**Background**
Packers of bottled household goods run their own lines and repair their own machines. They need a six-axis collaborative robot arm that loads and packs beside people and is hosed down with water. When an arm fails, their fitters must get it back to work. The maker is a machining and drive-assembly shop that will build 500 arms a year.

**Goals**
- Payload 5 kg, with its centre up to 50 mm from the tool face.
- Reach at least 800 mm from the shoulder axis to the last wrist axis.
- 180°/s on every axis. Base and last wrist turn at least ±300°, the elbow ±145°.
- Repeatability within ±0.1 mm.
- One fitter with hand tools changes any joint on site within two hours.
- Manufacturing cost under €9,000.

**Constraints**
- Mass under 25 kg, so that one person can lift it.
- IP66, rooms of 5 to 45 °C, and no cable outside the arm.
- The foot stands on a 200 mm square pedestal top with four M8 threads on a 145 mm circle. The supply plug may overhang one edge.
- Tool face to ISO 9409-1-50-4-M6, with a hand-guiding button, signals, and 12 or 24 V at 2 A beside it.
- The existing cabinet supplies 48 V DC, a second 48 V line cut by its stop relays, a keyed battery-backed 48 V line, and a CAN bus. Average draw in ordinary work is 200 W.
- Loss of power must not drop the load. Axes must be movable without drive power (ISO 10218-1).
- Tooling for the whole arm stays under €200,000. Joints are assembled by hand at benches.

The designer's answer:

**What the stretched arm asks of each axis**

I set the links at 425 mm from shoulder to elbow, 392 mm to wrist 1 and 110.7 mm between wrist axes. That puts the last wrist axis 927.7 mm from the shoulder. With the wrist turned to its worst angle, the tool face is 964 mm out.

The payload alone then loads the shoulder with 5 × 9.81 × 0.964 = 47 N m. With the arm's own weight I estimate 114 N m, and about 116 with the load 50 mm off the flange. The elbow sees about 50 N m. Wrist 1 sees about 10.6 N m and wrist 2 about 8. The base and wrist 3 carry little gravity torque, but the base bearing takes the whole tilting moment.

**Two joint sizes, not one or six**

One joint size for all axes would be the cheapest to stock. A large joint with its housing weighs about 4.5 kg and a small one 1.3 kg, so large wrists would add 3 × 3.2 = 9.6 kg and break the 25 kg limit even at 800 mm reach. Six tailored sizes would multiply dies and spares. I use one size for base, shoulder and elbow, and one for the three wrists.

**Gears without backlash**

A planetary gearbox with 3 arcminutes of play moves the tool 0.7 mm at 800 mm reach when the load reverses. That rules it out against ±0.1 mm. I take bought strain wave sets at 100:1, size 25 and size 14. At 180°/s, or 30 rpm, the motor runs at 3,000 rpm.

- Large joints: the motor gives 1.8 N m, so 1.8 × 100 × 0.7 = 126 N m at the output, against 116. The gear's peak is 204 N m.
- Small joints: the motor would give 17.5 N m, but the gear's permissible average is 14, against 10.6. Its peak is 36 N m.

The motors could drive their gears to 5.4 × 70 = 378 N m and 0.75 × 70 = 53 N m, so the controller limits the current to keep them within the peaks of 204 and 36.

Each output runs in one crossed roller bearing. At 204 N m of tilt the large one carries 2 × 204 / 0.075 = 5.4 kN, against 24.3 kN static. Eight M6 screws hold the flexspline by friction: 8 × 12.8 kN × 0.15 × 15 mm = 230 N m. Four dowels stand behind them.

**A bend that opens on the slant**

Each housing turns the arm through a right angle. A straight end cap would leave the side port's screws square to the only opening, out of reach of a straight driver. Flanges with outside screws would add diameter and dirt traps. I cut the bend at 45° instead. Through that opening a driver reaches the port screws, and no coupling screw shows outside. A moulded PC-ABS cap closes it.

The drive is a cartridge that slides in from the output end. It is built and run in at the bench, which suits hand assembly, and it is also the spare part. Its inner end passes a Ø90 ledge in the large housing, and its flange is screwed to that ledge.

**Castings, because of the cost aim**

A large housing milled from solid needs a block of about 116 × 131 × 131 mm, or 5.4 kg, for a shell with 4.5 mm walls. The cost aim rules that out. Foot, housings, elbow bend and both arms are A356 castings from permanent dies, heat-treated to T6, with sand cores in the bends and arms. Only seats, threads and openings are machined. That makes six casting dies, plus six moulds for plastic and rubber pieces.

The arms are hollow with 5 mm walls. Even at the elbow's peak the forearm tube, Ø78 outside and Ø68 inside, bends at 204,000 / 19,700 = 10 MPa, against about 60 that A356-T6 bears in fatigue.

The joint's round metal parts are turned: 6061 for gear case, adapter plate, motor case and encoder hub, and tempered 42CrMo4 for flange, nut, bearing ring, shaft and cable tube. Cost also rules out joint torque sensors. Collisions are found from motor current. One axis alone can move the stretched tool face at 3.14 × 0.964 = 3.0 m/s, so beside people the controller holds the arm to safety-rated limits on speed and force. Their values are still to be set, by measuring contact forces against ISO/TS 15066, also on a hand between the folding arms. That will cost cycle time.

**Folding the elbow past the arm**

The upper arm stands 148.4 mm to one side of the base axis, and the forearm comes back by the same amount. Folded, the two pass with at least 31 mm between their Ø117 bands. The wrist, though, reaches 110.7 mm back into the upper arm's path, so the controller limits the elbow to ±165°.

**Keeping jets out of the drives**

A lip seal closes each turning gap. O-rings seal the gear faces, the couplings and the cartridge's collar. The module threads in the ledge are blind, so no water follows the screws. Foam gaskets under the caps are squeezed from 1.5 to 1 mm. The EPDM band on each seam is only a splash guard, since a jet can lift its flap. Water behind it would rust the blackened steel of flange and bearing ring, right at the lip seal, so both need a rustproof finish or stainless steel, which the model lacks.

**Wires that twist on the axis**

The wiring from joint to joint runs through a steel tube on each joint's axis, with a bore of 14 mm in large joints and 7 mm in wrists. A slip ring would save the twist but adds cost and wear. Eight loose fine-stranded wires pass from driver board to driver board: two for each supply pole, the two safety lines and the CAN pair. Slit rubber grommets grip them in the tube's output end and in the driver board, so only the straight stretch twists. At 200 W the supply carries 200 / 48 = 4.2 A on average, and the base wires are planned for 8.5 A.

**Stopping, holding and freeing**

Every motor shaft has a spring-applied disc brake. The large one holds 2 × 100 = 200 N m, 1.7 times the shoulder load. The small one holds 30 N m. The stop-controlled line is the only source for the gate drivers and, in work, for the brake coils. Cutting it removes torque and closes all brakes. The keyed line lifts one brake at a time and never reaches the motor bridges.

**A foot and a tool end with fixed faces**

The foot is a Ø173 cone with four bolt pockets on the 145 mm circle. The supply socket sits in the cone and ends about 92 mm from the axis, inside the pedestal's 100 mm.

The tool flange carries the ISO pattern and is bolted through the tool body straight into the wrist output. Behind it lies a ring-shaped board. Its 2 A supply sheds heat through a soft pad into the tool body, because the hot room leaves it little margin.

**Building and changing joints**

The empty shoulder and elbow housings go on the upper arm first. Its wires drop through, then the shoulder module slides in. Base housing, base module and foot follow. Bolted down, the arm grows outward joint by joint, and the caps go on last.

Base, elbow and wrist 3 part at their coupling screws, through the foot, the elbow cover and the tool end. Shoulder, wrist 1 and wrist 2 part at their module screws, turned one by one to a plugged hole under the neighbour's cap.

**Check against the brief**

- Payload: to be tested. By estimate the held torques fit, with 116 of 126 N m at the shoulder and 10.6 of 14 at wrist 1, but the shoulder's margin of 8 % is thin. The motor's rating in a closed joint at 45 °C and the gear's efficiency at 5 °C have yet to be worked out; if they leave less than 116 N m, the large motor must grow.
- Reach: met, 927.7 mm.
- Speed: met at the motors' rated 3,000 rpm; under load to be tested. Beside people the safety limit holds it lower.
- Ranges: met, ±360° at base and wrist 3, ±165° at the elbow. The controller keeps the wrist off the forearm and the shoulder.
- Repeatability: to be tested.
- Joint change in two hours: to be tested, also on a seized shoulder, wrist 1 or wrist 2, which can't turn its screws to the hole and must first be stripped of motor and gear from the cap side.
- Mass: met. 22 kg is specified; the sum of the pieces comes to 22.9 kg.
- IP66, 200 W average draw and the temperature range: to be tested. In a 45 °C room I estimate 133 °C at the tool supply's diode, against its limit of 150.
- No outside cables, pedestal and tool face: met.
- Cabinet lines: the arm uses the four that are given. The cabinet must also hold the 48 V line under 54 V while the arm brakes, which is to be tested. That takes a brake chopper, which the brief doesn't name: the buyer has yet to say whether the cabinet has one, or it must be added.
- Tool button, signals and supply: provided; a steady 2 A is to be tested.
- Holding without power: met, by the brake figures above. Freeing an axis: provided, to be tested with the cabinet.
- Work beside people: missed. A chafed supply wire could defeat the stop, and the values of the speed and force limits are still to be measured.
- Cost and tooling: not costed. Castings, two joint sizes and no torque sensors serve them. Both sums, against €9,000 and €200,000, must be made before any die is ordered.

Weak spots, of which I accept only the last:
- Gear life is counted from 87 and 10 N m at 2,000 rpm. Turning under 116 N m, the shoulder's gear gets (87 / 116)³ = 42 % of it, so its life in the buyer's packing cycle has to be worked out before release.
- The wires' life under a full turn each way is unproven. A supply wire that chafes through to a safety line could keep torque on or brakes open after a stop, so both safety wires need their own grounded screens and the bundle a twisting test. The screens take room in the wrists' 7 mm tubes, which a bush narrows to 5.4 mm at the inner end, so the thicker bundle's fit there is still to be checked. All eight contacts of the bus plug are taken, so the screens' way to ground has to be worked out too. It must carry a short until the supply's slow fuse blows, 10 A in the large joints and 5 A in the wrists.
- The bus plug does not pass the 10 mm bore of a wrist's motor shaft, so its contacts must be drawn for work below the boards.

The model that follows does not have the screened wires. They and the measured speed and force limits hold up its release: without them I would not let anyone work beside this arm.

design.py (build123d, millimetres) builds the pieces and their assembly, and ends with product, the parts list, where each made piece names the folder of its shop programs. Its other words: bodies: what moves as one, the first standing still; joins: how the copies of a body hold; joints: a tree, each at 0 in the pose drawn; couples: gears, screws, belts and cables; order: each copy with the way it comes from, and how far; show: about six seconds of the product at work; stands: false if it is held, hung or bolted down; mounted: what a wall, door or bench holds; yearly: how many are made in a year; spec: the ratings, loads, sizes and flows of such a product; drives: what moves each axis; tools: tool points with their payload; unit: two parts of one bought reducer or screw; harnesses: wires and cables with their ends, holds and runs, cut to length; tolerances: datums, sizes and fits that matter, by piece. Part 1 of 3:

FILE: design.py
from functools import cache
from math import atan, atan2, cos, degrees, pi, radians, sin, sqrt, tan
from typing import NamedTuple

from build123d import *


class Bolts(NamedTuple):
    """A circle of screws or pins: thread size, count, pitch circle and the angle of the first."""
    m: float
    count: int
    pcd: float
    start: float = 0
    uneven: tuple = ()  # all their angles, where they aren't evenly spaced

    @property
    def angles(self):
        return self.uneven or [self.start + 360 * k / self.count for k in range(self.count)]

    @property
    def spots(self):
        return [polar(self.pcd / 2, angle) for angle in self.angles]


class Ring(NamedTuple):
    """A bearing, seal, spacer or magnet ring."""
    bore: float
    d: float
    width: float


class Groove(NamedTuple):
    """An O-ring's groove in a face: mean diameter, width and cord. The cord is squeezed by a quarter."""
    d: float
    width: float
    cord: float

    @property
    def depth(self):
        return 0.75 * self.cord

    @property
    def ring(self):
        return self.d - self.cord, self.cord


class Cap(NamedTuple):
    """A cover on a housing's slanted opening, drawn and screwed on along its own z."""
    rim: float  # height at which the cut crosses the joint's axis
    lean: float  # of its z from the cut's normal, toward the joint's axis
    crown: tuple  # half length and half width of the top
    shift: float  # of the top, toward the port
    height: float
    edge: float  # radius round the top
    dome: float  # rise of the round lid; 0 where a plate lies in the top
    wall: float
    screws: list  # places in the cut: up the slope, across
    screw: tuple  # thread and length
    seat: float  # of the screw heads above the cut
    pocket_d: float


class Encoder(NamedTuple):
    """A nonius chip, the pole width and track spacing that it is made for, and the pole pairs of its ring's outer track; the inner track has one less."""
    chip: str
    pole: float
    spacing: float
    pairs: int

    @property
    def r(self):
        """Radius at which the chip lies over both tracks."""
        return round(self.pairs * self.pole / pi - self.spacing / 2, 1)


def polar(r, angle):
    return r * cos(radians(angle)), r * sin(radians(angle))


# ---------------------------------------------------------------- sizes
SHOULDER_HEIGHT = 169.2
UPPER_ARM = 425
FOREARM = 392
TOOL_REACH = 96.7  # from the wrist 2 axis to the tool face
AXES = ("base", "shoulder", "elbow", "wrist 1", "wrist 2", "wrist 3")
POSE = (44.5, 47, -91, -28.5, 119, 0)  # from the upright zero
LIMITS = (360, 360, 165, 360, 360, 360)
SPEED = 180
RATIO, EFFICIENCY = 100, 0.7

SLANT = 45  # of the cut through each housing
FIT = 0.03  # clearance of pilots, off the shaft
CLOSE_FIT = 0.01  # of the seats that centre a gear or a bearing
MODULE_FIT = 0.1  # of a joint module in its milled housing
BOND = 0.05  # glue gap of bonded seats
DOWEL_POSITION = 0.02  # zone in which the flexspline's dowels stand to its spigot
DOWEL_PLAY = 0.1  # of these dowels in the flexspline, for this zone and the gear maker's together
PRESS = 0.02  # interference of dowels
LIGHT_PRESS = 0.01  # of thin bearings on their seats
NIP = 0.2  # left open under a flange that must clamp something else
SPOT_FACE = 1  # cast on inside each port, and cut away under its washers
LEAD_IN = 0.4
GAP = 1  # between parts that turn past each other
BOARD_T = 1.6
BAND_EDGE = 0.6
LIP_ROOM, LIP_LEN, LIP_LEAN, LIP_T, LIP_SQUEEZE = 2, 2, 40, 0.85, 0.3  # the sealing flap of a band, beyond the end of its neck
GASKET_T, GASKET_GAP = 1.5, 1  # closed-cell foam, free and squeezed down to its stops
WASHER_T, WASHER_GAP = 0.6, 0.5  # sealing washers likewise
TUBE_STOP = 1.5  # lip in an output flange that its cable tube is pressed against
READ_HEAD, READ_GAP = (5, 5, 0.9), 0.4
BOARD_SHIM = Ring(3, 6, 0.5)  # shim packs are made up to suit, from 0 to 1 in steps of 0.1
GRIP_LEN, GRIP_HEIGHT = 2, 4.5  # of the rubber that holds the bus, and of its end over a driver board
MEMBRANE_T, SLIT = 3, 0.1  # of the grommets
PLUG_WAY_D = 14  # in both boards of a joint; the bus plug is 12.8 across its corners
GATE = (2, 0.6)  # width and depth of a cap's gate, in walls
LID_RISE, LID_RUN = 0.8, (0.4, 3.2)  # step round a cap's lid: its height, and its width outside and inside
RIM_LAND = (0.4, 0.15)  # off the half length and half width of a leaning cap, whose rim would be a feather edge
LUG_SPOT, LUG_SPOT_DEPTH = 0.5, 0.8  # spot faces on the sloping lugs: over the thread's diameter, and deep on its axis
MARK_D, MARK_DEPTH, MARK_LEN = 2, 0.5, 4  # index notches at the seams
PEGS, PEG_D = [(3.665, -3.75), (3.665, 3.75)], 1.7  # of a Nano-Fit 2 x 4 socket
PITCH = {2: 0.4, 2.5: 0.45, 3: 0.5, 4: 0.7, 5: 0.8, 6: 1}
CLEAR = {2: 2.2, 2.5: 2.9, 3: 3.4, 4: 4.3, 5: 5.5, 6: 6.4, 8: 9}
HEAD = {2: 3.8, 2.5: 4.5, 3: 5.5, 4: 7, 5: 8.5, 6: 10, 8: 13}
WASHER = {3: Ring(3.2, 7, 0.5), 5: Ring(5.3, 10, 1)}
FLATS = {2.5: 5, 3: 5.5, 4: 7}
BUTTON_HEAD = {3: (5.7, 1.65, 2), 4: (7.6, 2.2, 2.5)}  # ISO 7380: diameter, height, key
KEY = {2: 1.5, 2.5: 2, 3: 2.5, 4: 3, 5: 4, 6: 5, 8: 6}


class JointSize:
    """The two joint sizes, as size(large, small). A joint's origin is where its axis meets the axis of its side port;
    z points to the cap, the output looks down, and the port looks along x."""

    def __init__(s, name):
        def size(large, small):
            return large if name == "Large" else small

        s.name, s.size, s.axes = name, size, size((1, 2, 3), (4, 5, 6))
        # Housing, band and cap
        s.shell_d = size(116, 78)
        s.step = size(148.4, 110.7)  # between the origins of two coupled housings
        s.port_end = size(68.5, 49.5)  # from the origin to the band on the port
        s.throat = size(66, 46)  # where the filled inner corner begins
        s.band = size(Ring(112, 117, 7), Ring(76, 79, 5))
        s.cap = size(Cap(13, 22.5, (44, 44), 8, 49, 5, 2, 2.8, [(u, v) for u in (-54, 55.5) for v in (-26, 26)], (3, 10), 3.6, 8),
                     Cap(1, 22.5, (30, 30), 6, 41, 4, 2, 2.2, [(u, v) for u in (-41, 41) for v in (-19, 19)], (2.5, 8), 2.8, 6))
        # Inside of the housing and its port
        s.wall = size(4.5, 3.5)
        s.seat_x, s.port_wall = size(62, 44), size(7, 4.5)
        s.socket_d, s.pilot_d, s.pilot_len = size(109, 73), size(30, 18), size(6, 4.5)
        s.coupling, s.coupling_thread = size(Bolts(5, 8, 62, 22.5), Bolts(3, 8, 34, 22.5)), size(7.5, 5.8)
        s.washer, s.spot_d = WASHER[s.coupling.m], size(11, 8)
        s.dowel, s.dowel_len = Bolts(size(4, 3), 1, s.coupling.pcd), size(10, 6)
        s.dowel_in, s.dowel_out = s.dowel_len / 2 + 1, s.dowel_len / 2 - 1  # pressed in, standing out
        s.nose_d, s.ledge_bore, s.ledge_t = size(108, 72), size(90, 61), size(12.5, 9.5)
        s.mount_thread = size(9.1, 6.8)  # blind, so that no water passes the module screws
        s.lug_d, s.lug_len = size(9, 5.6), size(6, 5)
        s.cord = size(1.5, 1)  # of the O-rings on spigots, pilots and collars
        s.face_groove = size(Groove(70, 1.5, 1), Groove(40, 1.5, 1))  # in the output flange, outside its screws
        # Output flange, its bearing and seal
        s.cross, s.roller = size(Ring(60, 90, 13), Ring(30, 55, 10)), size(4.9, 3.8)
        s.cross_inner_d, s.cross_outer_d = size(68, 37), size(80, 47)  # shoulders
        s.nut, s.nut_pitch, s.nut_holes = size(Ring(60, 72, 4), Ring(30, 41, 3)), size(0.75, 0.5), size(Bolts(3, 4, 66), Bolts(2.5, 4, 35))
        s.nut_relief = Ring(s.nut.bore - 2 * s.nut_pitch, s.nut.d, 2 * s.nut_pitch)
        s.seal = size(Ring(75, 85, 5), Ring(45, 52, 4))
        s.disc_t, s.ring_t, s.ring_boss_d, s.ring_pilot = size(10, 7), size(4.5, 3), size(90, 58), size(3.2, 2.3)
        s.mount = size(Bolts(4, 8, 98, 22.5), Bolts(3, 8, 66, 22.5))
        s.ring_bolts, s.mount_dowel = Bolts(s.mount.m, 8, s.mount.pcd), Bolts(s.dowel.m, 1, s.mount.pcd, 56.25)
        s.service = Bolts(size(8, 6), 1, s.mount.pcd, 110)  # hole in a port, through which the module screws of the joint beyond it come out
        s.flange_t, s.neck_d, s.register = size(22, 14), size(89, 54), size(3, 2.5)
        s.collar_len = size(7, 5)  # of the gear case, sealed in the bore of the housing's ledge
        s.pilot_groove_z, s.collar_groove_z = size(1.35, 0.8), s.flange_t + s.collar_len / 2  # over the gear case's end face
        # Strain wave set
        s.gear, s.average, s.peak = size(25, 14), size(140, 14), size(204, 36)  # N m that it may carry
        s.spline = size(Ring(63.5, 85, 10), Ring(35.6, 50, 6))
        s.spline_bolts = size(Bolts(4, 16, 75, 11.25), Bolts(3, 8, 44, 22.5))
        s.cup_depth, s.boss = size(21.8, 18.5), size(Ring(20, 40, 5), Ring(11, 23, 3))
        s.cup_bolts, s.cup_thread = size(Bolts(6, 8, 30), Bolts(4, 6, 17)), size(12.5, 8)  # class 12.9: their grip holds 230 and 43 N m
        s.cup_dowels = size(Bolts(4, 4, 34, 22.5), Bolts(3, 2, 18.5, 30))  # should the screws' grip slip, these pass the peak torque, at 240 and 275 MPa
        s.cam_bolts, s.cam_recess = size(Bolts(3, 4, 29), Bolts(2, 4, 16.5)), 2
        s.cup_room_d = size(64.5, 36.4)
        s.gear_groove = size(Groove(68, 1.5, 1), Groove(38.6, 1, 0.6))  # on both faces of the circular spline
        # Motor, its shaft and case
        s.stator, s.winding, s.stator_rim = size(Ring(55, 76, 22), Ring(35, 50, 8)), size(4.5, 3.5), size(2, 1.6)
        s.rotor, s.torque, s.amps = size(Ring(44, 53.8, 26), Ring(26, 33.8, 12)), size(1.8, 0.25), size(11.8, 2.8)
        s.rated = min(round(s.torque * RATIO * EFFICIENCY), s.average)
        s.front = size(Ring(35, 44, 5), Ring(20, 27, 4))
        s.rear = size(Ring(30, 37, 4), Ring(17, 23, 4))
        s.wave, s.wave_t, s.waves = size(Ring(34.2, 36.8, 1.3), Ring(20.6, 22.8, 0.7)), size(0.4, 0.25), 4  # as narrow as the rear bearing's outer ring
        s.shaft_bore, s.shaft_flats = size(18, 10), size(28, 16)
        s.shaft_seal = size(Ring(17, 23, 3), Ring(9, 13, 3))  # runs on the cable tube, and keeps the gear's grease from the brake
        s.adapter_d, s.adapter_t = size(89, 60), size(6.6, 5)
        s.case_d, s.case_wall = size(86, 58), size(6, 5)
        s.case_bolts = size(Bolts(3, 4, 81, 45), Bolts(2, 4, 54, 45))
        s.notch_w, s.notch_h = size(6.5, 5), size(4.5, 1)  # for the heads of these
        s.window_w, s.window_h, s.window_x = size(14, 10), size(11, 8), size(34, 21)  # way out for the motor's leads
        s.lead_angles = size({"motor": -10, "brake": 110}, {"motor": -20, "brake": 26})
        # Brake, encoders, cable tube and boards
        s.brake, s.brake_torque, s.brake_watts = size(Ring(38, 74, 11), Ring(23, 42, 10)), size(2, 0.3), size(9, 4)
        s.brake_bolts, s.brake_seat = size(Bolts(3, 3, 67, 15), Bolts(2, 3, 37, 120)), size(7, 6)
        s.brake_leaf, s.brake_disc_d = 1.5, size(60, 32)
        s.hub_d, s.hub_len, s.hub_disc, s.hub_recess = size(36, 22), 7.1, 1.6, 0.4
        s.hub_screws, s.hub_screw_z = Bolts(2.5, 2, s.hub_d), 4  # on the shaft's flats
        s.tail = size(Ring(17, 23, 4), Ring(9, 14, 4.5))
        s.motor_ring, s.output_ring = size(Ring(41, 56, 1.6), Ring(29, 44, 1.6)), size(Ring(16, 35, 5), Ring(8.4, 24, 5))
        s.ring_shim = Ring(s.output_ring.bore, size(22, 12), BOARD_SHIM.width)
        s.encoders = size((Encoder("iC-MU", 1.28, 3.6, 64), Encoder("iC-MU150", 1.5, 3.6, 32)),
                          (Encoder("iC-MU200", 2, 4, 32), Encoder("iC-MU200", 2, 4, 16)))  # motor, output
        s.heads = [(0, -s.encoders[0].r), (0, s.encoders[1].r)]
        s.bush, s.bus_d = size(Ring(11, 14, 5), Ring(5.4, 7, 5)), size(3.8, 3.1)
        s.tube_d, s.tube_bore = s.tail.bore, s.bush.d
        s.tube_press = size(0.04, 0.03)  # upper limit of the tube's seat over the flange's H7 bore, about s6; this fit alone turns the output's encoder ring
        s.board_d, s.plug_way_at = size(72, 57), size((0, 0), (0, -2.5))  # in the encoder board, clear of the output's read head
        s.board_notches, s.board_notch_d = size([-39, 39], list(s.lead_angles.values())), size(6, 8)  # for the cap's bosses; for the leads
        s.posts = Bolts(size(3, 2.5), 4, size(64, 51), uneven=(60, 150, 210, 300))
        s.spacer = size(Ring(3.2, 6, 4.5), Ring(2.7, 5, 4.5))
        s.stack_at = size((-20, 3), (-15, 3))  # connector between the two boards
        s.plugs = size({"port": (18, 10), "tube": (2.5, 14), "motor": (16.5, -5), "brake": (-12, 27.5)},
                       {"port": (15, 2.5), "tube": (2, 15), "motor": (14.4, -9.4), "brake": (16.5, 12.5)})
        s.plug_ways = {"port": 0, "tube": 180, "motor": 0, "brake": size(90, 0)}  # in which their mouths look
        # Heights on the joint's axis
        s.out_end = s.step - s.port_end - s.band.width
        s.face_z = s.seat_x - s.step
        s.pilot_z = s.face_z - s.pilot_len
        s.cross_z = s.face_z + s.disc_t + GAP
        s.gear_case_z = s.cross_z - s.ring_pilot
        s.ledge_z = s.gear_case_z + s.flange_t
        s.nut_z = s.cross_z + s.cross.width
        s.cup_z = s.nut_z + s.nut.width
        s.spigot_z = s.cup_z + s.boss.width - 0.5
        s.spline_z = s.cup_z + s.cup_depth
        s.adapter_z = s.spline_z + s.spline.width
        s.shaft_z = s.adapter_z - s.cam_recess
        s.case_z = s.adapter_z + s.adapter_t
        s.spline_head_z = s.case_z - s.spline_bolts.m - 0.1
        s.stator_z = s.case_z + GAP + s.winding
        s.rotor_z = s.stator_z + (s.stator.width - s.rotor.width) / 2
        s.wall_z = s.stator_z + s.stator.width + s.winding + GAP
        s.rear_z = s.wall_z - 0.5
        s.brake_z = s.wall_z + s.case_wall
        s.hub_z = s.brake_z + s.brake.width - 2.5
        s.rings_z = s.hub_z + s.hub_len
        s.shaft_end_z = s.rings_z - s.hub_recess - 1
        s.tube_z, s.tube_end_z = s.pilot_z + TUBE_STOP, s.rings_z + s.motor_ring.width
        s.shoulder_z = s.tube_end_z - s.output_ring.width - s.ring_shim.width
        s.tail_z = s.shoulder_z - GAP - s.tail.width
        s.encoder_z = s.tube_end_z + READ_GAP + READ_HEAD[2]
        s.driver_z = s.encoder_z + BOARD_T + s.spacer.width
        s.post_z = s.brake_z + size(s.brake.width, 0) + BOARD_SHIM.width  # the large brake carries the boards on its back
        s.standoff = (s.posts.m, round(s.encoder_z - s.post_z), size(4, 5))
        s.socket_depth = s.port_end + s.band.width - s.seat_x  # from a port's seat to the far edge of its band
        s.mouth, s.cast_wall = s.socket_depth - LIP_ROOM, s.port_wall + SPOT_FACE


LARGE, SMALL = JointSize("Large"), JointSize("Small")
ELBOW_COVER = Cap(0, 0, (61, 44), 0, 19.5, 2, 0, 2.8, [(u, v) for u in (-49, 49) for v in (-39, 39)], (3, 10), 3.5, 7)
PLATE_T, PLATE_MARGIN, PLATE_SUNK = 1.5, 3.5, 0.6  # bright plate in the elbow cover

UPPER_ARM_D = 86
ARM_WALL, ARM_END_T = 5, 11
COLLAR_LEN, FLARE_LEN, FLARE_R = 8, (14, 17), 10  # flare: upper arm, forearm
ARM_HOLE_D = {"Large": 44, "Small": 24}

FOOT_D, FOOT_RIM, FOOT_CONE, FOOT_EDGE = 173, 13, 64, 1.5
FOOT_MARK_ANGLE = -45
FOOT_BOLTS, POCKET_D, POCKET_Z = Bolts(8, 4, 145, 45), 23, 22
BASE_BOLT_LEN = 30
FOOT_DOWELS, FOOT_DOWEL_DEPTH = Bolts(6, 2, 150, 55), 8
FOOT_ROOM, FOOT_BOSS_D, FOOT_FACED_D = [(146, 0), (143, 24), (102, 62)], 48, 76
RECESS_D, RECESS_PAD_D, RECESS_DEPTH = 163, 37, 6
FOOT_PLATE_T, FOOT_PLATE_BOLTS, FOOT_PLATE_THREAD = 1.5, Bolts(3, 8, 152, 22.5), 7
FOOT_STOP = Ring(3.1, 4, GASKET_GAP)
ARM_SOCKET_Z, ARM_SOCKET_THREAD, ARM_SOCKET_FACE_D, ARM_SOCKET_SUNK = 38, (20, 1.5), 30, 1.8
ARM_SOCKET_TAIL, TOOL_SOCKET_TAIL = 8, 4.5
ARM_CONTACTS = [Bolts(1, 8, 12), Bolts(2, 1, 0)]  # M23 insert 8 + 1: the bus, and earth in the middle
EARTH, LUG_T, CABLE_POST, CABLE_POST_LEN = Bolts(4, 1, 42, 180), 0.8, Bolts(4, 1, 42), 40

# Tool face to ISO 9409-1-50-4-M6
ISO_BOLTS, ISO_THREAD_DEPTH, ISO_PIN, ISO_PIN_DEPTH = Bolts(6, 4, 50, 45), 8, Bolts(6, 1, 50, 180), 6.2
ISO_RECESS_D, ISO_RECESS_DEPTH, ISO_SPIGOT_D, ISO_SPIGOT_LEN = 31.5, 10, 63, 6.5
TOOL_D, TOOL_EDGE, FLANGE_D, FLANGE_T = 80, 3, 72, 8
TOOL_BORE, FLANGE_FLOOR, FLANGE_BOSS_D, RECESS_PLUG_T = 70, 12.5, 35, 3
CABLE_WAY_D, CABLE_WAY_W, CABLE_WAY_DEPTH = 13, 6, 11  # in the flange's boss
FLANGE_BOLTS = Bolts(4, 6, 24, uneven=(0, 45, 135, 180, 225, 315))  # from the recess into the output of wrist 3
FLANGE_BOLT_LEN, FLANGE_BOLT_GRIP, FLANGE_BOLT_THREAD, FLANGE_BOLT_SINK_D = 16, 6, 7, 7.3
FLANGE_DOWEL, FLANGE_DOWEL_LEN, FLANGE_DOWEL_IN = Bolts(4, 1, 26, 90), 10, 6
BUTTON, BUTTON_Z = (20, 7), -10.8
BUTTON_FLOOR, BUTTON_WALL, BUTTON_ROOF, BUTTON_STEM, BUTTON_HOLE = 36.5, 0.9, 0.7, (2.4, 2.8), 5  # stem: tip, root
SWITCH_X = -33.4  # tip of the switch, in line with the stem
TOOL_SOCKET_Z, TOOL_SOCKET_THREAD, TOOL_SOCKET_DEPTH, TOOL_SOCKET_FACE_D, TOOL_SOCKET_X = -10.5, (10, 0.75), 6.5, 12, 39
TOOL_BOARD_D, TOOL_BOARD_HOLE, TOOL_BOARD_NOTCH_D, TOOL_POSTS, TOOL_SPACER = 66, 36.5, 10, Bolts(2.5, 3, 56, 75), Ring(2.7, 5, 4)
HEAT_PAD, HEAT_PAD_AT = (30, 10, 4.5), (0, -25)  # squeezed between the tool's supply and the floor of the tool body
TOOL_PLUGS = {"bus": (-14, 22), "supply": (23, -12), "signal": (22, 13)}
TOOL_NETS = {"supply": ["GND", "GND", "VTOOL", "VTOOL"], "signal": ["AI1", "AI2", "DI1", "DI2", "DO1", "DO2", "RS485A", "RS485B"]}

TOOL_FACE_Z = -TOOL_REACH - SMALL.face_z  # heights in the tool end count from its coupling face
TOOL_MOUTH_Z = TOOL_FACE_Z + FLANGE_T + NIP
TOOL_BOARD_Z = -SMALL.port_wall - TOOL_SPACER.width
FLANGE_LEN, FLANGE_GROOVE_Z = -SMALL.port_wall - TOOL_FACE_Z, (FLANGE_T + FLANGE_FLOOR) / 2
FOOT_SEAT_Z = SHOULDER_HEIGHT + LARGE.face_z
FOOT_CEILING_Z = FOOT_SEAT_Z - LARGE.port_wall
FOOT_SLOPE = (FOOT_D - LARGE.shell_d) / 2 / (FOOT_CONE - FOOT_RIM)
UP, DOWN = (Align.CENTER, Align.CENTER, Align.MIN), (Align.CENTER, Align.CENTER, Align.MAX)
FLIP = Rot(180, 0, 0)


# ---------------------------------------------------------------- frames
def port(s):
    """Seat of a housing's side port, z outward."""
    return Pos(s.seat_x, 0, 0) * Rot(0, 90, 0)


def cut_frame(cap):
    """Middle of the slanted cut under a cap, x up the slope."""
    return Pos(-cap.rim / 2, 0, cap.rim / 2) * Rot(0, -SLANT, 0)


def cap_frame(cap):
    return cut_frame(cap) * Rot(0, cap.lean, 0)


def cap_screw_frames(cap):
    """Where the screws cross the cut, in the cap's frame."""
    return [Rot(0, -cap.lean, 0) * Pos(u, v, 0) * Rot(0, cap.lean, 0) for u, v in cap.screws]


def lug_mouths(cap):
    """Where the cap's screws enter the housing's face, in the housing's frame."""
    return [cap_frame(cap) * place * top(-GASKET_GAP / cos(radians(cap.lean))) for place in cap_screw_frames(cap)]


def next_wrist(frame, angle):
    return frame * Pos(0, 0, -SMALL.step) * Rot(0, 0, 180 - angle) * Rot(0, -90, 0)


ELBOW_PORT = Pos(0, 0, -LARGE.seat_x) * FLIP
FOOT_PORT = Pos(0, 0, FOOT_SEAT_Z)
BENCH = Pos(0, 0, BASE_BOLT_LEN - POCKET_Z)  # the steel face that the foot is bolted to; the bolts end in it at z = 0
HOUSING = {1: BENCH * Pos(0, 0, SHOULDER_HEIGHT) * Rot(0, 0, 90 + POSE[0])}
HOUSING[2] = HOUSING[1] * Pos(LARGE.step, 0, 0) * Rot(0, 90, 0) * Rot(0, 0, 180 + POSE[1])
HOUSING[3] = HOUSING[2] * Pos(UPPER_ARM, 0, 0) * Rot(0, 0, 180)
ELBOW = HOUSING[3] * Pos(0, 0, -LARGE.step) * Rot(0, 0, 180 + POSE[2]) * FLIP
HOUSING[4] = ELBOW * Pos(FOREARM, 0, 0) * Rot(0, 0, 180)
HOUSING[5] = next_wrist(HOUSING[4], POSE[3])
HOUSING[6] = next_wrist(HOUSING[5], POSE[4])
TOOL = HOUSING[6] * Pos(0, 0, SMALL.face_z) * Rot(0, 0, -POSE[5])
SIZE = {axis: s for s in (LARGE, SMALL) for axis in s.axes}
PORT = {axis: HOUSING[axis] * port(s) for axis, s in SIZE.items()}
OUTPUT = {1: BENCH * FOOT_PORT, 2: PORT[1], 3: ELBOW * ELBOW_PORT, 4: PORT[5], 5: PORT[6], 6: TOOL}  # the seat that each output is screwed to
ARM_PORTS = (PORT[2], PORT[3], ELBOW * port(LARGE))
ARM_SOCKET = Pos(0, FOOT_D / 2 - FOOT_SLOPE * (ARM_SOCKET_Z - FOOT_RIM), ARM_SOCKET_Z) * Rot(degrees(atan(FOOT_SLOPE)) - 90, 0, 0) * Pos(0, 0, -ARM_SOCKET_SUNK)
TOOL_SOCKET = Pos(TOOL_SOCKET_X, 0, TOOL_SOCKET_Z) * Rot(0, 90, 0)
TOOL_BUTTON = Pos(-BUTTON_FLOOR, 0, BUTTON_Z) * Rot(0, -90, 0) * Rot(0, 0, 90)
TOOL_BOARD = TOOL * Pos(0, 0, TOOL_BOARD_Z) * FLIP


# ---------------------------------------------------------------- features
def half_section(*corners, edge=chamfer):
    """Half section about z through corners (diameter, height); a third number breaks that corner."""
    with BuildSketch(Plane.XZ) as half:
        with BuildLine():
            Polyline(*[(d / 2, z) for d, z, *_ in corners], close=True)
        make_face()
        for d, z, *broken in corners:
            if broken:
                edge(half.vertices().sort_by_distance((d / 2, z, 0))[0], broken[0])
    return half.sketch


def ring_section(ring, z=0):
    return half_section((ring.bore, z), (ring.d, z), (ring.d, z + ring.width), (ring.bore, z + ring.width))


def spigot_groove(s, d, z):
    """O-ring groove round a spigot, centred on z: the cord is squeezed by a fifth."""
    width = 1.4 * s.cord
    return ring_section(Ring(d - 1.6 * s.cord, d + 1, width), z - width / 2)


def face_groove(groove):
    """O-ring groove in a face, down from z = 0."""
    return ring_section(Ring(groove.d - groove.width, groove.d + groove.width, groove.depth), -groove.depth)


def drill(bolts, face, depth, d=None):
    """Holes down from a face: clearance holes, unless a diameter is given."""
    with Locations(face), Locations(*bolts.spots):
        Cylinder((d or CLEAR[bolts.m]) / 2, depth, align=DOWN, mode=Mode.SUBTRACT)


def tap(bolts, face, depth):
    """Blind threads, drilled two pitches deeper."""
    drill(bolts, face, depth, bolts.m)
    drill(bolts, face, depth + 2 * PITCH[bolts.m], bolts.m - PITCH[bolts.m])


def top(z):
    return Pos(0, 0, z)


def under(z):
    return Pos(0, 0, z) * FLIP


def circle_of(bolts, face):
    return [face * Rot(0, 0, angle) * Pos(bolts.pcd / 2, 0, 0) for angle in bolts.angles]


def index_mark(d, angle):
    """Where a cutter stands that notches a rim of diameter d."""
    return Bolts(MARK_D, 1, d + MARK_D - 2 * MARK_DEPTH, angle)


def add_port(s, seat):
    """Neck for the band, socket for a joint's nose or an arm's spigot, pilot bore, spot-faced screw holes and dowel hole."""
    shoulder, axis = s.port_end - s.seat_x, Axis(seat.position, seat.z_axis.direction)
    revolve(seat * half_section((0, shoulder), (s.band.bore, shoulder), (s.band.bore, s.mouth), (0, s.mouth)), axis)
    revolve(seat * half_section((0, -s.cast_wall), (s.pilot_d, -s.cast_wall), (s.pilot_d, -LEAD_IN), (s.pilot_d + 2 * LEAD_IN, 0), (s.socket_d, 0),
                                (s.socket_d, s.mouth - LEAD_IN), (s.socket_d + 2 * LEAD_IN, s.mouth), (0, s.mouth)), axis, mode=Mode.SUBTRACT)
    drill(s.coupling, seat, s.port_wall)
    drill(s.coupling, seat * top(-s.port_wall), SPOT_FACE, s.spot_d)
    drill(s.dowel, seat, s.dowel_out + 0.5, s.dowel.m + FIT)


# ---------------------------------------------------------------- housings and caps
@cache
def bend_body(r, throat, down, out):
    """A mitred right-angle bend of radius r with a filled throat; its legs end at z = -down and x = out."""
    mitre = Plane((0, 0, 0), z_dir=(1, 0, 1))
    with BuildPart() as body:
        with BuildSketch(Plane.XZ):
            Polygon((0, 0), (0, -throat), (throat, 0), align=None)
        extrude(amount=r, both=True)
        for start, way, end, keep in ((Plane((0, 0, -throat), (-1, 0, 0), (0, 0, 1)), (0, 0, 1), mitre, Keep.BOTTOM),  # back
                                      (Plane((throat, 0, 0), (0, 0, 1), (-1, 0, 0)), (-1, 0, 0), mitre, Keep.TOP),  # top
                                      (Plane((0, 0, -throat), (1, 0, 0), (0, 0, 1)), (1, 0, 1), Plane.YZ.offset(throat), Keep.BOTTOM)):  # throat
            with BuildPart():
                with BuildSketch(start):
                    Circle(r)
                    split(bisect_by=Plane.YZ)
                extrude(amount=2 * throat + r, dir=way)
                split(bisect_by=end, keep=keep)
        for leg, length in ((Plane.YX, down), (Plane.YZ, out)):
            if length > throat:
                with BuildSketch(leg.offset(throat)):
                    Circle(r)
                extrude(amount=length - throat)
            else:
                split(bisect_by=leg.offset(length), keep=Keep.BOTTOM)
    return body.part


def bend_room(s, cap, floor):
    """The cast hollow of a housing, less the lugs for the cap's screws"""
    with BuildPart() as room:
        add(bend_body(s.shell_d / 2 - s.wall, s.throat - s.wall * tan(radians(SLANT / 2)), floor, s.seat_x - s.cast_wall))
        fillet(room.faces().sort_by(Axis.X)[-1].edges() + room.faces().filter_by(Plane.XY).edges(), 2)
        with Locations(*[cap_frame(cap) * place * top(-s.lug_len - GASKET_GAP) for place in cap_screw_frames(cap)]):
            Cylinder(s.lug_d / 2, s.lug_len + 6, align=UP, mode=Mode.SUBTRACT)
    return room.part


def open_for_cap(s, cap):
    split(bisect_by=Plane(cut_frame(cap) * top(-GASKET_GAP)), keep=Keep.BOTTOM)
    with Locations(*[cap_frame(cap) * place * top(2) for place in cap_screw_frames(cap)]):
        Cylinder(cap.screw[0] / 2, s.lug_len + 4, align=DOWN, mode=Mode.SUBTRACT)
    if cap.lean:
        with Locations(*[mouth * top(-LUG_SPOT_DEPTH) for mouth in lug_mouths(cap)]):
            Cylinder((cap.screw[0] + LUG_SPOT) / 2, 2 * LUG_SPOT_DEPTH, align=UP, mode=Mode.SUBTRACT)


def make_housing(s):
    with BuildPart() as housing:
        add(bend_body(s.shell_d / 2, s.throat, s.out_end, s.port_end))
        add(bend_room(s, s.cap, -s.ledge_z - s.ledge_t), mode=Mode.SUBTRACT)
        open_for_cap(s, s.cap)
        add_port(s, port(s))
        revolve(half_section((0, -s.out_end), (s.nose_d + 2 * LEAD_IN, -s.out_end), (s.nose_d, LEAD_IN - s.out_end), (s.nose_d, s.ledge_z), (s.ledge_bore, s.ledge_z, LEAD_IN),
                             (s.ledge_bore, s.ledge_z + s.ledge_t), (0, s.ledge_z + s.ledge_t)), Axis.Z, mode=Mode.SUBTRACT)  # seat of the joint module
        tap(s.mount, under(s.ledge_z), s.mount_thread)
        drill(s.mount_dowel, top(s.ledge_z + s.dowel_out + 0.5), s.dowel_out + 0.5, s.dowel.m + 0.1)
        drill(s.service, port(s), s.cast_wall + 2, s.service.m)
        drill(index_mark(s.shell_d, 180), under(-s.out_end), MARK_LEN, MARK_D)
    return housing.part


def make_elbow_bend(s=LARGE):
    with BuildPart() as bend:
        add(bend_body(s.shell_d / 2, s.throat, s.port_end, s.port_end))
        add(bend_room(s, ELBOW_COVER, s.seat_x - s.cast_wall), mode=Mode.SUBTRACT)
        open_for_cap(s, ELBOW_COVER)
        add_port(s, port(s))
        add_port(s, ELBOW_PORT)
    return bend.part


def rim_size(s, cap):
    """Half length and half width of the slanted cut."""
    return (s.shell_d - cap.rim) / 2 / cos(radians(SLANT)), sqrt(s.shell_d ** 2 - cap.rim ** 2) / 2


def cap_body(s, cap, wall=0):
    """The outer shape of a cap, or with its wall the room inside."""
    length, width = rim_size(s, cap)
    edge, height = max(cap.edge - wall, 1), cap.height - wall
    crown = [half - 0.7 * wall for half in cap.crown]
    with BuildPart() as body:
        with BuildSketch(Plane(Rot(0, -cap.lean, 0))):
            Ellipse(length - 1.4 * wall, width - 1.1 * wall)
        with BuildSketch(Plane((cap.shift, 0, height))):
            Ellipse(*crown)
        loft()
        fillet(body.faces().filter_by(Plane.XY).sort_by(Axis.Z)[-1].edges(), edge)
        if cap.dome:
            lid, run, brim = crown[0] - edge, LID_RUN[bool(wall)], height + LID_RISE
            with BuildSketch(Plane.XZ.shift_origin((cap.shift, 0, 0))):
                with BuildLine():
                    Polyline((0, brim + cap.dome), (0, height), (lid, height), (lid - run, brim))
                    TangentArc((0, brim + cap.dome), (lid - run, brim), tangent=(1, 0))
                make_face()
            revolve(axis=Axis((cap.shift, 0, 0), (0, 0, 1)))
    return body.part


def scallops(s, cap, d, floor):
    """A drafted pocket over each screw, open toward the rim."""
    length, width = rim_size(s, cap)
    with BuildPart() as pockets:
        for (u, v), place in zip(cap.screws, cap_screw_frames(cap)):
            outward = degrees(atan2(v / width ** 2, u / length ** 2 / cos(radians(cap.lean))))
            with BuildSketch(Plane(place * top(floor) * Rot(0, 0, outward))):
                with Locations((d, 0)):
                    SlotCenterToCenter(2 * d, d)
            extrude(amount=60, taper=-1)
    return pockets.part


def screw_holes(cap):
    with BuildPart() as holes:
        with Locations(*[place * top(cap.seat) for place in cap_screw_frames(cap)]):
            Cone(CLEAR[cap.screw[0]] / 2 + 0.15, CLEAR[cap.screw[0]] / 2, cap.seat + 2, align=DOWN)
    return holes.part


def gate_pad(s, cap, land=0.1):
    """A small flat on the rim, where the mould's gate is cut off flush"""
    with BuildPart() as pad:
        with BuildSketch(Plane(Rot(0, -cap.lean, 0))):
            with Locations((0, rim_size(s, cap)[1] + land)):
                Rectangle(GATE[0] * cap.wall, 2 + land, align=(Align.CENTER, Align.MAX))
        extrude(amount=GATE[1] * cap.wall / cos(radians(cap.lean)), dir=(0, 0, 1))
    return pad.part


def cap_outside(s, cap):
    """The solid cap with its screw pockets, and the recess for a plate."""
    with BuildPart() as outside:
        add(cap_body(s, cap))
        if cap.lean:
            with BuildSketch(Plane(top(-GAP) * Rot(0, -cap.lean, 0))):
                Ellipse(*[half - land for half, land in zip(rim_size(s, cap), RIM_LAND)])
            extrude(amount=2 * cap.height, dir=(0, 0, 1), mode=Mode.INTERSECT)
        add(gate_pad(s, cap))
        add(scallops(s, cap, cap.pocket_d, cap.seat), mode=Mode.SUBTRACT)
        if not cap.dome:
            with BuildSketch(Plane.XY.offset(cap.height)):
                Ellipse(*[half - PLATE_MARGIN + 0.2 for half in cap.crown])
            extrude(amount=-PLATE_SUNK, mode=Mode.SUBTRACT)
    return outside.part


def cap_room(s, cap):
    """The hollow of a cap, less the bosses round its screw pockets"""
    with BuildPart() as room:
        add(cap_body(s, cap if cap.dome else cap._replace(height=cap.height - PLATE_SUNK), cap.wall))
        add(scallops(s, cap, cap.pocket_d + 1.2 * cap.wall, -8), mode=Mode.SUBTRACT)
    return room.part


def gasket_opening(s, cap):
    length, width = rim_size(s, cap)
    return length - 1.4 * s.wall - 0.4, width - s.wall - 0.4


def cap_stops(s, cap):
    """Pads under the bosses, inside the gasket, that the screws draw onto the housing's lugs"""
    with BuildPart() as stops:
        with BuildSketch(Plane(Rot(0, -cap.lean, 0))):
            with Locations(*cap.screws):
                Circle(s.lug_d / 2 + 0.5)
            Ellipse(*[half - 0.3 for half in gasket_opening(s, cap)], mode=Mode.INTERSECT)
        extrude(amount=GASKET_GAP / cos(radians(cap.lean)), dir=(0, 0, -1))
    return stops.part


def make_cap(s, cap):
    with BuildPart() as shell:
        add(cap_outside(s, cap))
        add(cap_stops(s, cap))
        add(screw_holes(cap), mode=Mode.SUBTRACT)
        add(cap_room(s, cap), mode=Mode.SUBTRACT)
    return shell.part


def make_cap_gasket(s, cap):
    length, width = rim_size(s, cap)
    with BuildPart() as gasket:
        with BuildSketch():
            Ellipse(length - 0.4, width - 0.4)
            Ellipse(*gasket_opening(s, cap), mode=Mode.SUBTRACT)
            with Locations(*cap.screws):
                Circle(cap.screw[0] / 2 + 0.5, mode=Mode.SUBTRACT)
        extrude(amount=GASKET_T)
    return gasket.part


def make_elbow_plate():
    with BuildPart() as plate:
        with BuildSketch():
            Ellipse(*[half - PLATE_MARGIN for half in ELBOW_COVER.crown])
        extrude(amount=PLATE_T)
    return plate.part


def make_band(s):
    """Bonded on a port's neck; its thin greased flap bends against the next housing or arm, and seals the seam."""
    b, (rise, reach), (across, up) = s.band, polar(LIP_LEN, LIP_LEAN), polar(LIP_T, LIP_LEAN)
    bore, tip = b.bore + BOND, b.width + LIP_SQUEEZE
    with BuildPart() as band:
        revolve(half_section((bore, 0, BAND_EDGE), (b.d, 0, BAND_EDGE), (b.d, tip - rise, BAND_EDGE), (bore + 2 * across, tip - rise),
                             (bore + 2 * (across - reach), tip), (bore - 2 * reach, tip - up), (bore, tip - up - rise), edge=fillet), Axis.Z)
    return band.part


# ---------------------------------------------------------------- arms and foot
def arm_end(s, tube_d, flare):
    """Corners of one end of a cast arm, outside and inside, as (diameter, distance from its seat, radius)."""
    shoulder, bore = s.socket_depth, tube_d - 2 * ARM_WALL
    if s.shell_d == tube_d:
        return [(tube_d, shoulder)], [(bore - 8, ARM_END_T, 3), (bore, shoulder + 10, 10)]
    collar = shoulder + COLLAR_LEN
    return ([(s.shell_d, shoulder), (s.shell_d, collar, 3), (tube_d, collar + flare, FLARE_R)],
            [(s.socket_d - 10, ARM_END_T, 3), (s.socket_d - 10, collar + 1, 3), (bore, collar + flare - 3, FLARE_R + ARM_WALL)])


def arm_sections(length, tube_d, flare, far):
    """Half sections of an arm's body between its spigots, and of its hollow."""
    halves = []
    for near_end, far_end in zip(arm_end(LARGE, tube_d, flare), arm_end(far, tube_d, flare)):
        corners = near_end + [(d, length - z, *radius) for d, z, *radius in reversed(far_end)]
        halves.append(half_section((0, corners[0][1]), *corners, (0, corners[-1][1]), edge=fillet))
    return halves


def make_arm(length, tube_d, flare, far):
    body, hollow = arm_sections(length, tube_d, flare, far)
    with BuildPart() as arm:
        revolve(body, Axis.Z)
        for s, end in ((LARGE, top(0)), (far, under(length))):  # spigots
            revolve(end * half_section((ARM_HOLE_D[s.name], 0, 1), (s.socket_d - 2 * FIT, 0, 1), (s.socket_d - 2 * FIT, s.socket_depth), (ARM_HOLE_D[s.name], s.socket_depth)), Axis.Z)
            revolve(end * spigot_groove(s, s.socket_d, 4), Axis.Z, mode=Mode.SUBTRACT)
            drill(Bolts(0, 1, 0), end * FLIP, ARM_END_T, ARM_HOLE_D[s.name])
            drill(s.coupling, end * FLIP, ARM_END_T, s.coupling.m)
            drill(s.dowel, end * FLIP, s.dowel_in, s.dowel.m - PRESS)
        revolve(hollow, Axis.Z, mode=Mode.SUBTRACT)
    return arm.part


UPPER_ARM_SIZES = (UPPER_ARM - 2 * LARGE.seat_x, UPPER_ARM_D, FLARE_LEN[0], LARGE)
FOREARM_SIZES = (FOREARM - LARGE.seat_x - SMALL.seat_x, SMALL.shell_d, FLARE_LEN[1], SMALL)


def make_upper_arm():
    return make_arm(*UPPER_ARM_SIZES)


def make_forearm():
    return make_arm(*FOREARM_SIZES)


def recess_outline(less=0):
    """The lobed recess under the foot, between its four bolt pads"""
    with BuildSketch() as outline:
        Circle(RECESS_D / 2 - less)
        with Locations(*FOOT_BOLTS.spots):
            Circle(RECESS_PAD_D / 2 + less, mode=Mode.SUBTRACT)
        fillet([corner for corner in outline.vertices() if abs(corner.Y) > 1 and Vector(corner).length > RECESS_D / 2 - less - 0.01], 7 - less)
    return outline.sketch


def foot_room():
    """The cast hollow of the foot"""
    (mouth, belly, neck), ceiling = FOOT_ROOM, FOOT_CEILING_Z - SPOT_FACE
    with BuildPart() as room:
        revolve(half_section((0, 0), mouth, (*belly, 15), (*neck, 15), (neck[0] - 2, ceiling, 3), (0, ceiling), edge=fillet), Axis.Z)
        with Locations(*FOOT_BOLTS.spots):
            Cone(FOOT_BOSS_D / 2, POCKET_D / 2 + 3, ceiling, align=UP, mode=Mode.SUBTRACT)
        bosses = room.faces().filter_by(GeomType.CONE).filter_by(lambda face: abs(face.axis_of_rotation.position.X) > 1)
        fillet([edge for edge in bosses.edges() if edge.center().Z > 0.1], 2)
    return room.part


def bolt_pockets():
    with BuildPart() as pockets:
        with BuildSketch(Plane.XY.offset(POCKET_Z)):
            with PolarLocations(FOOT_BOLTS.pcd / 2 + 10, FOOT_BOLTS.count, FOOT_BOLTS.start):
                SlotCenterToCenter(20, POCKET_D)
        extrude(amount=FOOT_SEAT_Z, taper=-2)
    return pockets.part


def make_foot():
    height = FOOT_SEAT_Z + LARGE.port_end - LARGE.seat_x
    with BuildPart() as foot:
        revolve(half_section((0, 0), (FOOT_D - 2 * FOOT_EDGE, 0), (FOOT_D, FOOT_EDGE), (FOOT_D, FOOT_RIM, 3), (LARGE.shell_d, FOOT_CONE, 12),
                             (LARGE.shell_d, height), (0, height), edge=fillet), Axis.Z)
        add(bolt_pockets(), mode=Mode.SUBTRACT)
        add(foot_room(), mode=Mode.SUBTRACT)
        extrude(recess_outline(), RECESS_DEPTH, mode=Mode.SUBTRACT)
        drill(Bolts(0, 1, 0), top(FOOT_CEILING_Z), SPOT_FACE, FOOT_FACED_D)
        add_port(LARGE, FOOT_PORT)
        drill(FOOT_BOLTS, under(0), POCKET_Z)
        drill(FOOT_DOWELS, under(0), FOOT_DOWEL_DEPTH, FOOT_DOWELS.m)
        drill(index_mark(FOOT_D, FOOT_MARK_ANGLE), top(MARK_LEN), MARK_LEN, MARK_D)
        tap(FOOT_PLATE_BOLTS, under(RECESS_DEPTH), FOOT_PLATE_THREAD)
        for stud in (EARTH, CABLE_POST):
            drill(stud, FOOT_PORT, LARGE.port_wall, stud.m)
        with Locations(ARM_SOCKET):
            Cylinder(ARM_SOCKET_FACE_D / 2, 5, align=UP, mode=Mode.SUBTRACT)
            Cylinder(ARM_SOCKET_THREAD[0] / 2, 10, align=DOWN, mode=Mode.SUBTRACT)
    return foot.part


def make_foot_plate():
    with BuildPart() as plate:
        extrude(recess_outline(0.5), FOOT_PLATE_T)
        drill(FOOT_PLATE_BOLTS, top(FOOT_PLATE_T), FOOT_PLATE_T)
    return plate.part


def make_foot_gasket():
    with BuildPart() as gasket:
        with BuildSketch():
            add(recess_outline(0.5))
            add(recess_outline(5), mode=Mode.SUBTRACT)
            with Locations(*FOOT_PLATE_BOLTS.spots):
                Circle(4.8)
        extrude(amount=GASKET_T)
        drill(FOOT_PLATE_BOLTS, top(GASKET_T), GASKET_T, FOOT_STOP.d)
    return gasket.part


# ---------------------------------------------------------------- tool end
def make_tool_body():
    shoulder = SMALL.port_end - SMALL.seat_x
    with BuildPart() as body:
        revolve(half_section((0, shoulder), (TOOL_D, shoulder, 0.5), (TOOL_D, TOOL_MOUTH_Z, TOOL_EDGE), (TOOL_BORE + 2 * LEAD_IN, TOOL_MOUTH_Z), (TOOL_BORE, TOOL_MOUTH_Z + 2 * LEAD_IN),
                             (TOOL_BORE, -SMALL.port_wall), (0, -SMALL.port_wall), edge=fillet), Axis.Z)
        add_port(SMALL, top(0))
        drill(FLANGE_BOLTS, top(0), SMALL.port_wall)
        drill(FLANGE_DOWEL, top(0), SMALL.port_wall, FLANGE_DOWEL.m + FIT)
        drill(TOOL_POSTS, under(-SMALL.port_wall), SMALL.port_wall, TOOL_POSTS.m)
        with BuildSketch(Plane(TOOL_BUTTON)):
            SlotOverall(*BUTTON)
        extrude(amount=5, mode=Mode.SUBTRACT)
        with Locations(TOOL_BUTTON):
            Hole(BUTTON_HOLE / 2, 3)
        with Locations(TOOL_SOCKET):
            Cylinder(TOOL_SOCKET_FACE_D / 2, 3, align=UP, mode=Mode.SUBTRACT)
            Hole(TOOL_SOCKET_THREAD[0] / 2, TOOL_SOCKET_DEPTH)
    return body.part


def turned_tool_flange():
    recess, pilot, way_z = ISO_RECESS_DEPTH + RECESS_PLUG_T, TOOL_BORE - FIT, FLANGE_LEN - CABLE_WAY_DEPTH
    with BuildPart() as flange:
        revolve(half_section((0, recess), (ISO_RECESS_D, recess), (ISO_RECESS_D, 0, 0.5), (ISO_SPIGOT_D, 0, 0.8), (ISO_SPIGOT_D, ISO_SPIGOT_LEN),
                             (FLANGE_D, ISO_SPIGOT_LEN, 0.5), (FLANGE_D, FLANGE_T), (pilot, FLANGE_T), (pilot, FLANGE_FLOOR, LEAD_IN), (FLANGE_BOSS_D, FLANGE_FLOOR),
                             (FLANGE_BOSS_D, FLANGE_LEN, LEAD_IN), (CABLE_WAY_D, FLANGE_LEN, LEAD_IN), (CABLE_WAY_D, way_z), (0, way_z)), Axis.Z)
        revolve(spigot_groove(SMALL, TOOL_BORE, FLANGE_GROOVE_Z), Axis.Z, mode=Mode.SUBTRACT)
    return flange.part


def make_tool_flange():
    """Its pilot centres it in the tool body, a dowel clocks it, and its boss is bolted through the body's floor to the joint's output"""
    with BuildPart() as flange:
        add(turned_tool_flange())
        tap(ISO_BOLTS, under(0), ISO_THREAD_DEPTH)
        drill(ISO_PIN, under(0), ISO_PIN_DEPTH, ISO_PIN.m)
        drill(FLANGE_BOLTS, under(0), FLANGE_LEN)
        drill(FLANGE_BOLTS, under(0), FLANGE_LEN - FLANGE_BOLT_GRIP, FLANGE_BOLT_SINK_D)
        drill(FLANGE_DOWEL, top(FLANGE_LEN), FLANGE_DOWEL_IN, FLANGE_DOWEL.m - PRESS)
        drill(SMALL.coupling, top(FLANGE_LEN), SMALL.coupling.m + GAP, SMALL.spot_d)  # over the heads of the body's screws
        with Locations(top(FLANGE_LEN)):
            Box(CABLE_WAY_W, FLANGE_BOSS_D, CABLE_WAY_DEPTH, align=(Align.CENTER, Align.MAX, Align.MAX), mode=Mode.SUBTRACT)
    return flange.part


def make_recess_plug():  # seals the flange's screws
    with BuildPart() as disc:
        Cylinder(ISO_RECESS_D / 2 + 0.25, RECESS_PLUG_T, align=UP)
    return disc.part


def make_teach_button():
    (tip, root), r, inward = BUTTON_STEM, TOOL_D / 2 + 0.3, BUTTON_FLOOR + SWITCH_X - 0.1
    with BuildPart() as button:
        for wall, roof, mode in ((0.05, 0, Mode.ADD), (BUTTON_WALL, BUTTON_ROOF, Mode.SUBTRACT)):  # hollow, so that the roof gives under a finger
            with BuildPart(mode=mode):
                with BuildSketch():
                    SlotOverall(*[size - 2 * wall for size in BUTTON])
                extrude(amount=5)
                with Locations(Pos(0, 0, -BUTTON_FLOOR) * Rot(90, 0, 0)):
                    Cylinder(r - roof, BUTTON[0], mode=Mode.INTERSECT)
        with Locations(top(-inward)):
            Cone(tip / 2, root / 2, inward + r - BUTTON_ROOF / 2 - BUTTON_FLOOR, align=UP)
    return button.part


def board_outline(d, notches, notch_d):
    with BuildSketch() as outline:
        Circle(d / 2)
        with Locations(*[polar(d / 2, angle) for angle in notches]):
            Circle(notch_d / 2, mode=Mode.SUBTRACT)
    return outline.sketch


def round_board(outline, hole, hole_at, posts):
    with BuildPart() as board:
        extrude(board_outline(*outline), BOARD_T)
        with Locations(hole_at):
            Hole(hole / 2)
        drill(posts, top(BOARD_T), BOARD_T, posts.m + 0.2)
    return board.part


TOOL_BOARD_SIZES = (TOOL_BOARD_D, [0], TOOL_BOARD_NOTCH_D), TOOL_BOARD_HOLE, (0, 0), TOOL_POSTS


def make_tool_board():
    return round_board(*TOOL_BOARD_SIZES)

# ---------------------------------------------------------------- made pieces of a joint module
def nut_relief(s):
    return ring_section(s.nut_relief, s.nut_z - s.face_z - s.nut_relief.width)


def turned_output_flange(s, stock=0):
    """The seats of bearing and flexspline are turned in one chucking."""
    shoulder, end, spigot = (z - s.face_z for z in (s.cross_z, s.cup_z, s.spigot_z))
    seat, stop = s.cross.bore + LIGHT_PRESS, TUBE_STOP - s.pilot_len
    with BuildPart() as flange:
        revolve(half_section((s.tube_bore, -s.pilot_len), (s.pilot_d - FIT, -s.pilot_len, 0.6), (s.pilot_d - FIT, 0), (s.seal.bore, 0, 1), (s.seal.bore, s.disc_t, LEAD_IN),
                             (s.cross_inner_d, s.disc_t), (s.cross_inner_d, shoulder), (seat, shoulder), (seat, end, LEAD_IN),
                             (s.boss.bore - CLOSE_FIT, end), (s.boss.bore - CLOSE_FIT, spigot, 0.3), (s.tube_d - stock, spigot, 0.3 + stock / 2),
                             (s.tube_d - stock, stop), (s.tube_bore, stop)), Axis.Z)
        revolve(nut_relief(s), Axis.Z, mode=Mode.SUBTRACT)
    return flange.part


def make_output_flange(s):
    end = top(s.cup_z - s.face_z)
    with BuildPart() as flange:
        add(turned_output_flange(s))
        revolve(under(0) * face_groove(s.face_groove), Axis.Z, mode=Mode.SUBTRACT)
        tap(s.coupling, under(0), s.coupling_thread)
        drill(s.dowel, under(0), s.dowel_in, s.dowel.m - PRESS)
        tap(s.cup_bolts, end, s.cup_thread)
        drill(s.cup_dowels, end, s.dowel_in, s.dowel.m - PRESS)
        if s is SMALL:
            tap(FLANGE_BOLTS, under(0), FLANGE_BOLT_THREAD)
    return flange.part


def flange_tolerances(s):
    """The flexspline's dowels are placed from its seat and its spigot."""
    seat, spigot = s.cup_z - s.face_z, (s.boss.bore - CLOSE_FIT) / 2
    return {"general": "ISO 2768-mK", "datums": [[0, spigot + 0.5, seat], [spigot, 0, seat + 1]],
            "features": [{"at": [x, y, seat - s.dowel_in / 2], "position": DOWEL_POSITION} for x, y in s.cup_dowels.spots]}


def make_bearing_nut(s):
    """Clamps the output bearing's inner ring; a pin spanner turns it."""
    with BuildPart() as nut:
        revolve(ring_section(s.nut), Axis.Z)
        drill(s.nut_holes, top(s.nut.width), s.nut.width, s.nut_holes.m)
    return nut.part


def make_bearing_ring(s):
    """Stands clear of the gear case, so that its screws draw the halves of the bearing's outer ring together."""
    low, pilot, rim = s.face_z + GAP - s.gear_case_z, s.cross.d - FIT, s.nose_d - MODULE_FIT
    with BuildPart() as ring:
        revolve(half_section((s.seal.d, low, LEAD_IN), (s.ring_boss_d, low, LEAD_IN), (s.ring_boss_d, -s.ring_t), (rim, -s.ring_t, 0.2), (rim, -NIP), (pilot, -NIP),
                             (pilot, s.ring_pilot, 0.2), (s.cross_outer_d, s.ring_pilot), (s.cross_outer_d, low + s.seal.width), (s.seal.d, low + s.seal.width)), Axis.Z)
        revolve(spigot_groove(s, s.cross.d, s.pilot_groove_z), Axis.Z, mode=Mode.SUBTRACT)
        drill(s.ring_bolts, top(0), s.ring_t)
        with BuildSketch():  # the heads of the module screws pass, and bear on the gear case
            with PolarLocations((s.mount.pcd + s.service.m) / 2, s.mount.count, s.mount.start):
                SlotCenterToCenter(s.service.m, s.service.m)
        extrude(amount=-s.ring_t, mode=Mode.SUBTRACT)
    return ring.part


def make_gear_case(s):
    shoulder, relief, seat, bore = s.nut_z - s.gear_case_z, s.cup_z + 0.5 - s.gear_case_z, s.spline_z - s.gear_case_z, s.cross.d + CLOSE_FIT
    collar, collar_end = s.ledge_bore - MODULE_FIT, s.flange_t + s.collar_len
    with BuildPart() as case:
        revolve(half_section((bore, 0, 0.3), (s.nose_d - MODULE_FIT, 0, LEAD_IN), (s.nose_d - MODULE_FIT, s.flange_t, 0.6), (collar, s.flange_t), (collar, collar_end),
                             (s.neck_d, collar_end + 1), (s.neck_d, seat + s.register, LEAD_IN),
                             (s.spline.d, seat + s.register, 0.3), (s.spline.d, seat), (s.cup_room_d, seat), (s.cup_room_d, relief), (s.cross_outer_d, relief),
                             (s.cross_outer_d, shoulder), (bore, shoulder)), Axis.Z)
        revolve(top(seat) * face_groove(s.gear_groove), Axis.Z, mode=Mode.SUBTRACT)
        revolve(spigot_groove(s, s.ledge_bore, s.collar_groove_z), Axis.Z, mode=Mode.SUBTRACT)
        drill(s.mount, under(0), s.flange_t)
        drill(s.mount_dowel, top(s.flange_t), s.dowel_in, s.dowel.m - PRESS)
        tap(s.ring_bolts, under(0), 2 * s.ring_bolts.m + 1)
        tap(s.spline_bolts, top(seat), 2 * s.spline_bolts.m + 1)
    return case.part


def make_adapter_plate(s):
    lip, t = s.adapter_t - s.front.width, s.adapter_t
    with BuildPart() as plate:
        revolve(half_section((s.front.d - 2.4, 0), (s.spline.d, 0), (s.spline.d, -s.register, 0.3), (s.adapter_d, -s.register), (s.adapter_d, t + s.register, LEAD_IN),
                             (s.case_d, t + s.register, 0.3), (s.case_d, t), (s.front.d + FIT, t, LEAD_IN), (s.front.d + FIT, lip), (s.front.d - 2.4, lip)), Axis.Z)
        revolve(under(0) * face_groove(s.gear_groove), Axis.Z, mode=Mode.SUBTRACT)
        drill(s.spline_bolts, top(t), t)
        drill(s.spline_bolts, top(t), s.case_z - s.spline_head_z, HEAD[s.spline_bolts.m] + 0.5)
        drill(s.case_bolts, top(t), t + s.register, s.case_bolts.m)
    return plate.part


def make_motor_case(s):
    shoulder, end = s.stator_z + s.stator.width - s.case_z, s.brake_z - s.case_z
    bearing, room_d, wall = s.rear_z - s.case_z, s.stator.d - s.stator_rim, end - s.case_wall
    lip = bearing + s.rear.width + s.wave.width
    with BuildPart() as case:
        revolve(half_section((s.stator.d + BOND, 0, LEAD_IN), (s.case_d - FIT, 0, LEAD_IN), (s.case_d - FIT, end, LEAD_IN), (s.rear.bore + 2, end), (s.rear.bore + 2, lip),
                             (s.rear.d, lip), (s.rear.d, wall, LEAD_IN), (room_d, wall), (room_d, shoulder), (s.stator.d + BOND, shoulder)), Axis.Z)
        drill(s.case_bolts, top(end), end)
        drill(s.brake_bolts, top(end), s.case_wall, s.brake_bolts.m)
        if s is SMALL:
            tap(s.posts, top(end), s.case_wall + 1)
        with BuildSketch(Plane.XY.offset(end)):
            with PolarLocations(s.window_x, 1, s.lead_angles["motor"]):
                RectangleRounded(s.case_d / 2, s.window_w, 3.5, align=(Align.MIN, Align.CENTER))
        extrude(amount=-s.window_h, mode=Mode.SUBTRACT)
        with BuildSketch(Plane.XY.offset(end)):
            with PolarLocations((s.case_bolts.pcd + s.notch_w) / 2, s.case_bolts.count, s.case_bolts.start):
                SlotCenterToCenter(s.notch_w, s.notch_w)
        extrude(amount=-s.notch_h, mode=Mode.SUBTRACT)
    return case.part


def make_motor_shaft(s, over=LIGHT_PRESS):
    front, rotor, rear, tail, end = (z - s.shaft_z for z in (s.case_z, s.rotor_z, s.rear_z, s.tail_z, s.shaft_end_z))
    collar, seat, flats, seal = s.rotor.bore + 3, s.rotor.bore - BOND, s.brake_z - s.shaft_z, s.shaft_seal
    with BuildPart() as shaft:
        revolve(half_section((seal.d, 0, 0.3), (s.front.bore + over, 0, 0.3), (s.front.bore + over, front), (s.front.bore + 2.4, front), (s.front.bore + 2.4, front + GAP),
                             (collar, front + GAP), (collar, rotor), (seat, rotor), (seat, rotor + s.rotor.width, LEAD_IN), (s.rear.bore + 2, rotor + s.rotor.width), (s.rear.bore + 2, rear),
                             (s.rear.bore + over, rear), (s.rear.bore + over, flats - GAP), (s.rear.bore - FIT, flats - GAP / 2), (s.rear.bore - FIT, end, 0.3),
                             (s.tail.d + FIT, end, 0.3), (s.tail.d + FIT, tail), (s.tail.d - 2, tail), (s.tail.d - 2, tail - GAP), (s.shaft_bore, tail - GAP),
                             (s.shaft_bore, seal.width), (seal.d, seal.width)), Axis.Z)
        tap(s.cam_bolts, under(0), 5)
        with Locations(top(end)), PolarLocations(s.shaft_flats / 2, 2):  # flats that drive the brake disc and the encoder hub
            Box(5, s.rear.bore, end - flats, align=(Align.MIN, Align.CENTER, Align.MAX), mode=Mode.SUBTRACT)
    return shaft.part


def make_cable_tube(s, stock=0):
    """Pressed into the output flange; the shaft seal and the tube bearing slide on over its ground length, and the output's encoder ring stops on its shoulder."""
    seat, end, tight, free = s.cup_z - s.tube_z, s.tube_end_z - s.tube_z, s.tube_d + (stock or s.tube_press), s.tube_d + (stock or -CLOSE_FIT)
    shoulder, neck = s.shoulder_z - s.tube_z, s.output_ring.bore + (stock or -FIT)
    with BuildPart() as tube:
        revolve(half_section((s.tube_bore, 0), (tight, 0, 0.3 + stock / 2), (tight, seat - 1), (free, seat), (free, shoulder), (neck, shoulder + s.size(0, 4) * stock),
                             (neck, end, 0.2 + stock / 2), (s.tube_bore, end, 0.2)), Axis.Z)
    return tube.part


def make_cable_bush(s):
    bore, d, length, rim = s.bush.bore, s.bush.d - BOND, s.bush.width, s.output_ring.bore - 0.2
    with BuildPart() as bush:
        revolve(half_section((bore, 0.8, 0.7), (rim, 0.8), (rim, 0), (d, 0), (d, -length, 0.3), (bore, -length), edge=fillet), Axis.Z)
    return bush.part


def hub_screw_frames(s):
    return [place * Rot(0, 90, 0) for place in circle_of(s.hub_screws, top(s.hub_screw_z))]


def make_encoder_hub(s):
    """With its set screws out it lifts off, and draws the output ring off the tube with it."""
    face, floor, stop, ring = s.hub_len, s.hub_len - s.hub_recess, s.shaft_end_z - s.hub_z, s.motor_ring
    with BuildPart() as hub:
        revolve(half_section((s.rear.bore, 0, 0.3), (s.hub_d, 0), (s.hub_d, face - s.hub_disc), (ring.d, face - s.hub_disc), (ring.d, face), (ring.bore - BOND, face),
                             (ring.bore - BOND, face + 1, 0.3), (ring.bore - 3, face + 1), (ring.bore - 3, floor), (s.tail.d, floor), (s.tail.d, stop), (s.rear.bore, stop)), Axis.Z)
        with Locations(*hub_screw_frames(s)):
            Cylinder(s.hub_screws.m / 2, 5, align=DOWN, mode=Mode.SUBTRACT)
    return hub.part


def board_sizes(s, hole_at=(0, 0)):
    return (s.board_d, s.board_notches, s.board_notch_d), PLUG_WAY_D, hole_at, s.posts


def make_encoder_board(s):
    return round_board(*board_sizes(s, s.plug_way_at))


def make_driver_board(s):
    with BuildPart() as board:
        add(round_board(*board_sizes(s)))
        with Locations(*[Location(s.plugs[name], s.plug_ways[name]) for name in ("port", "tube")]), Locations(*PEGS):
            Hole(PEG_D / 2)
    return board.part
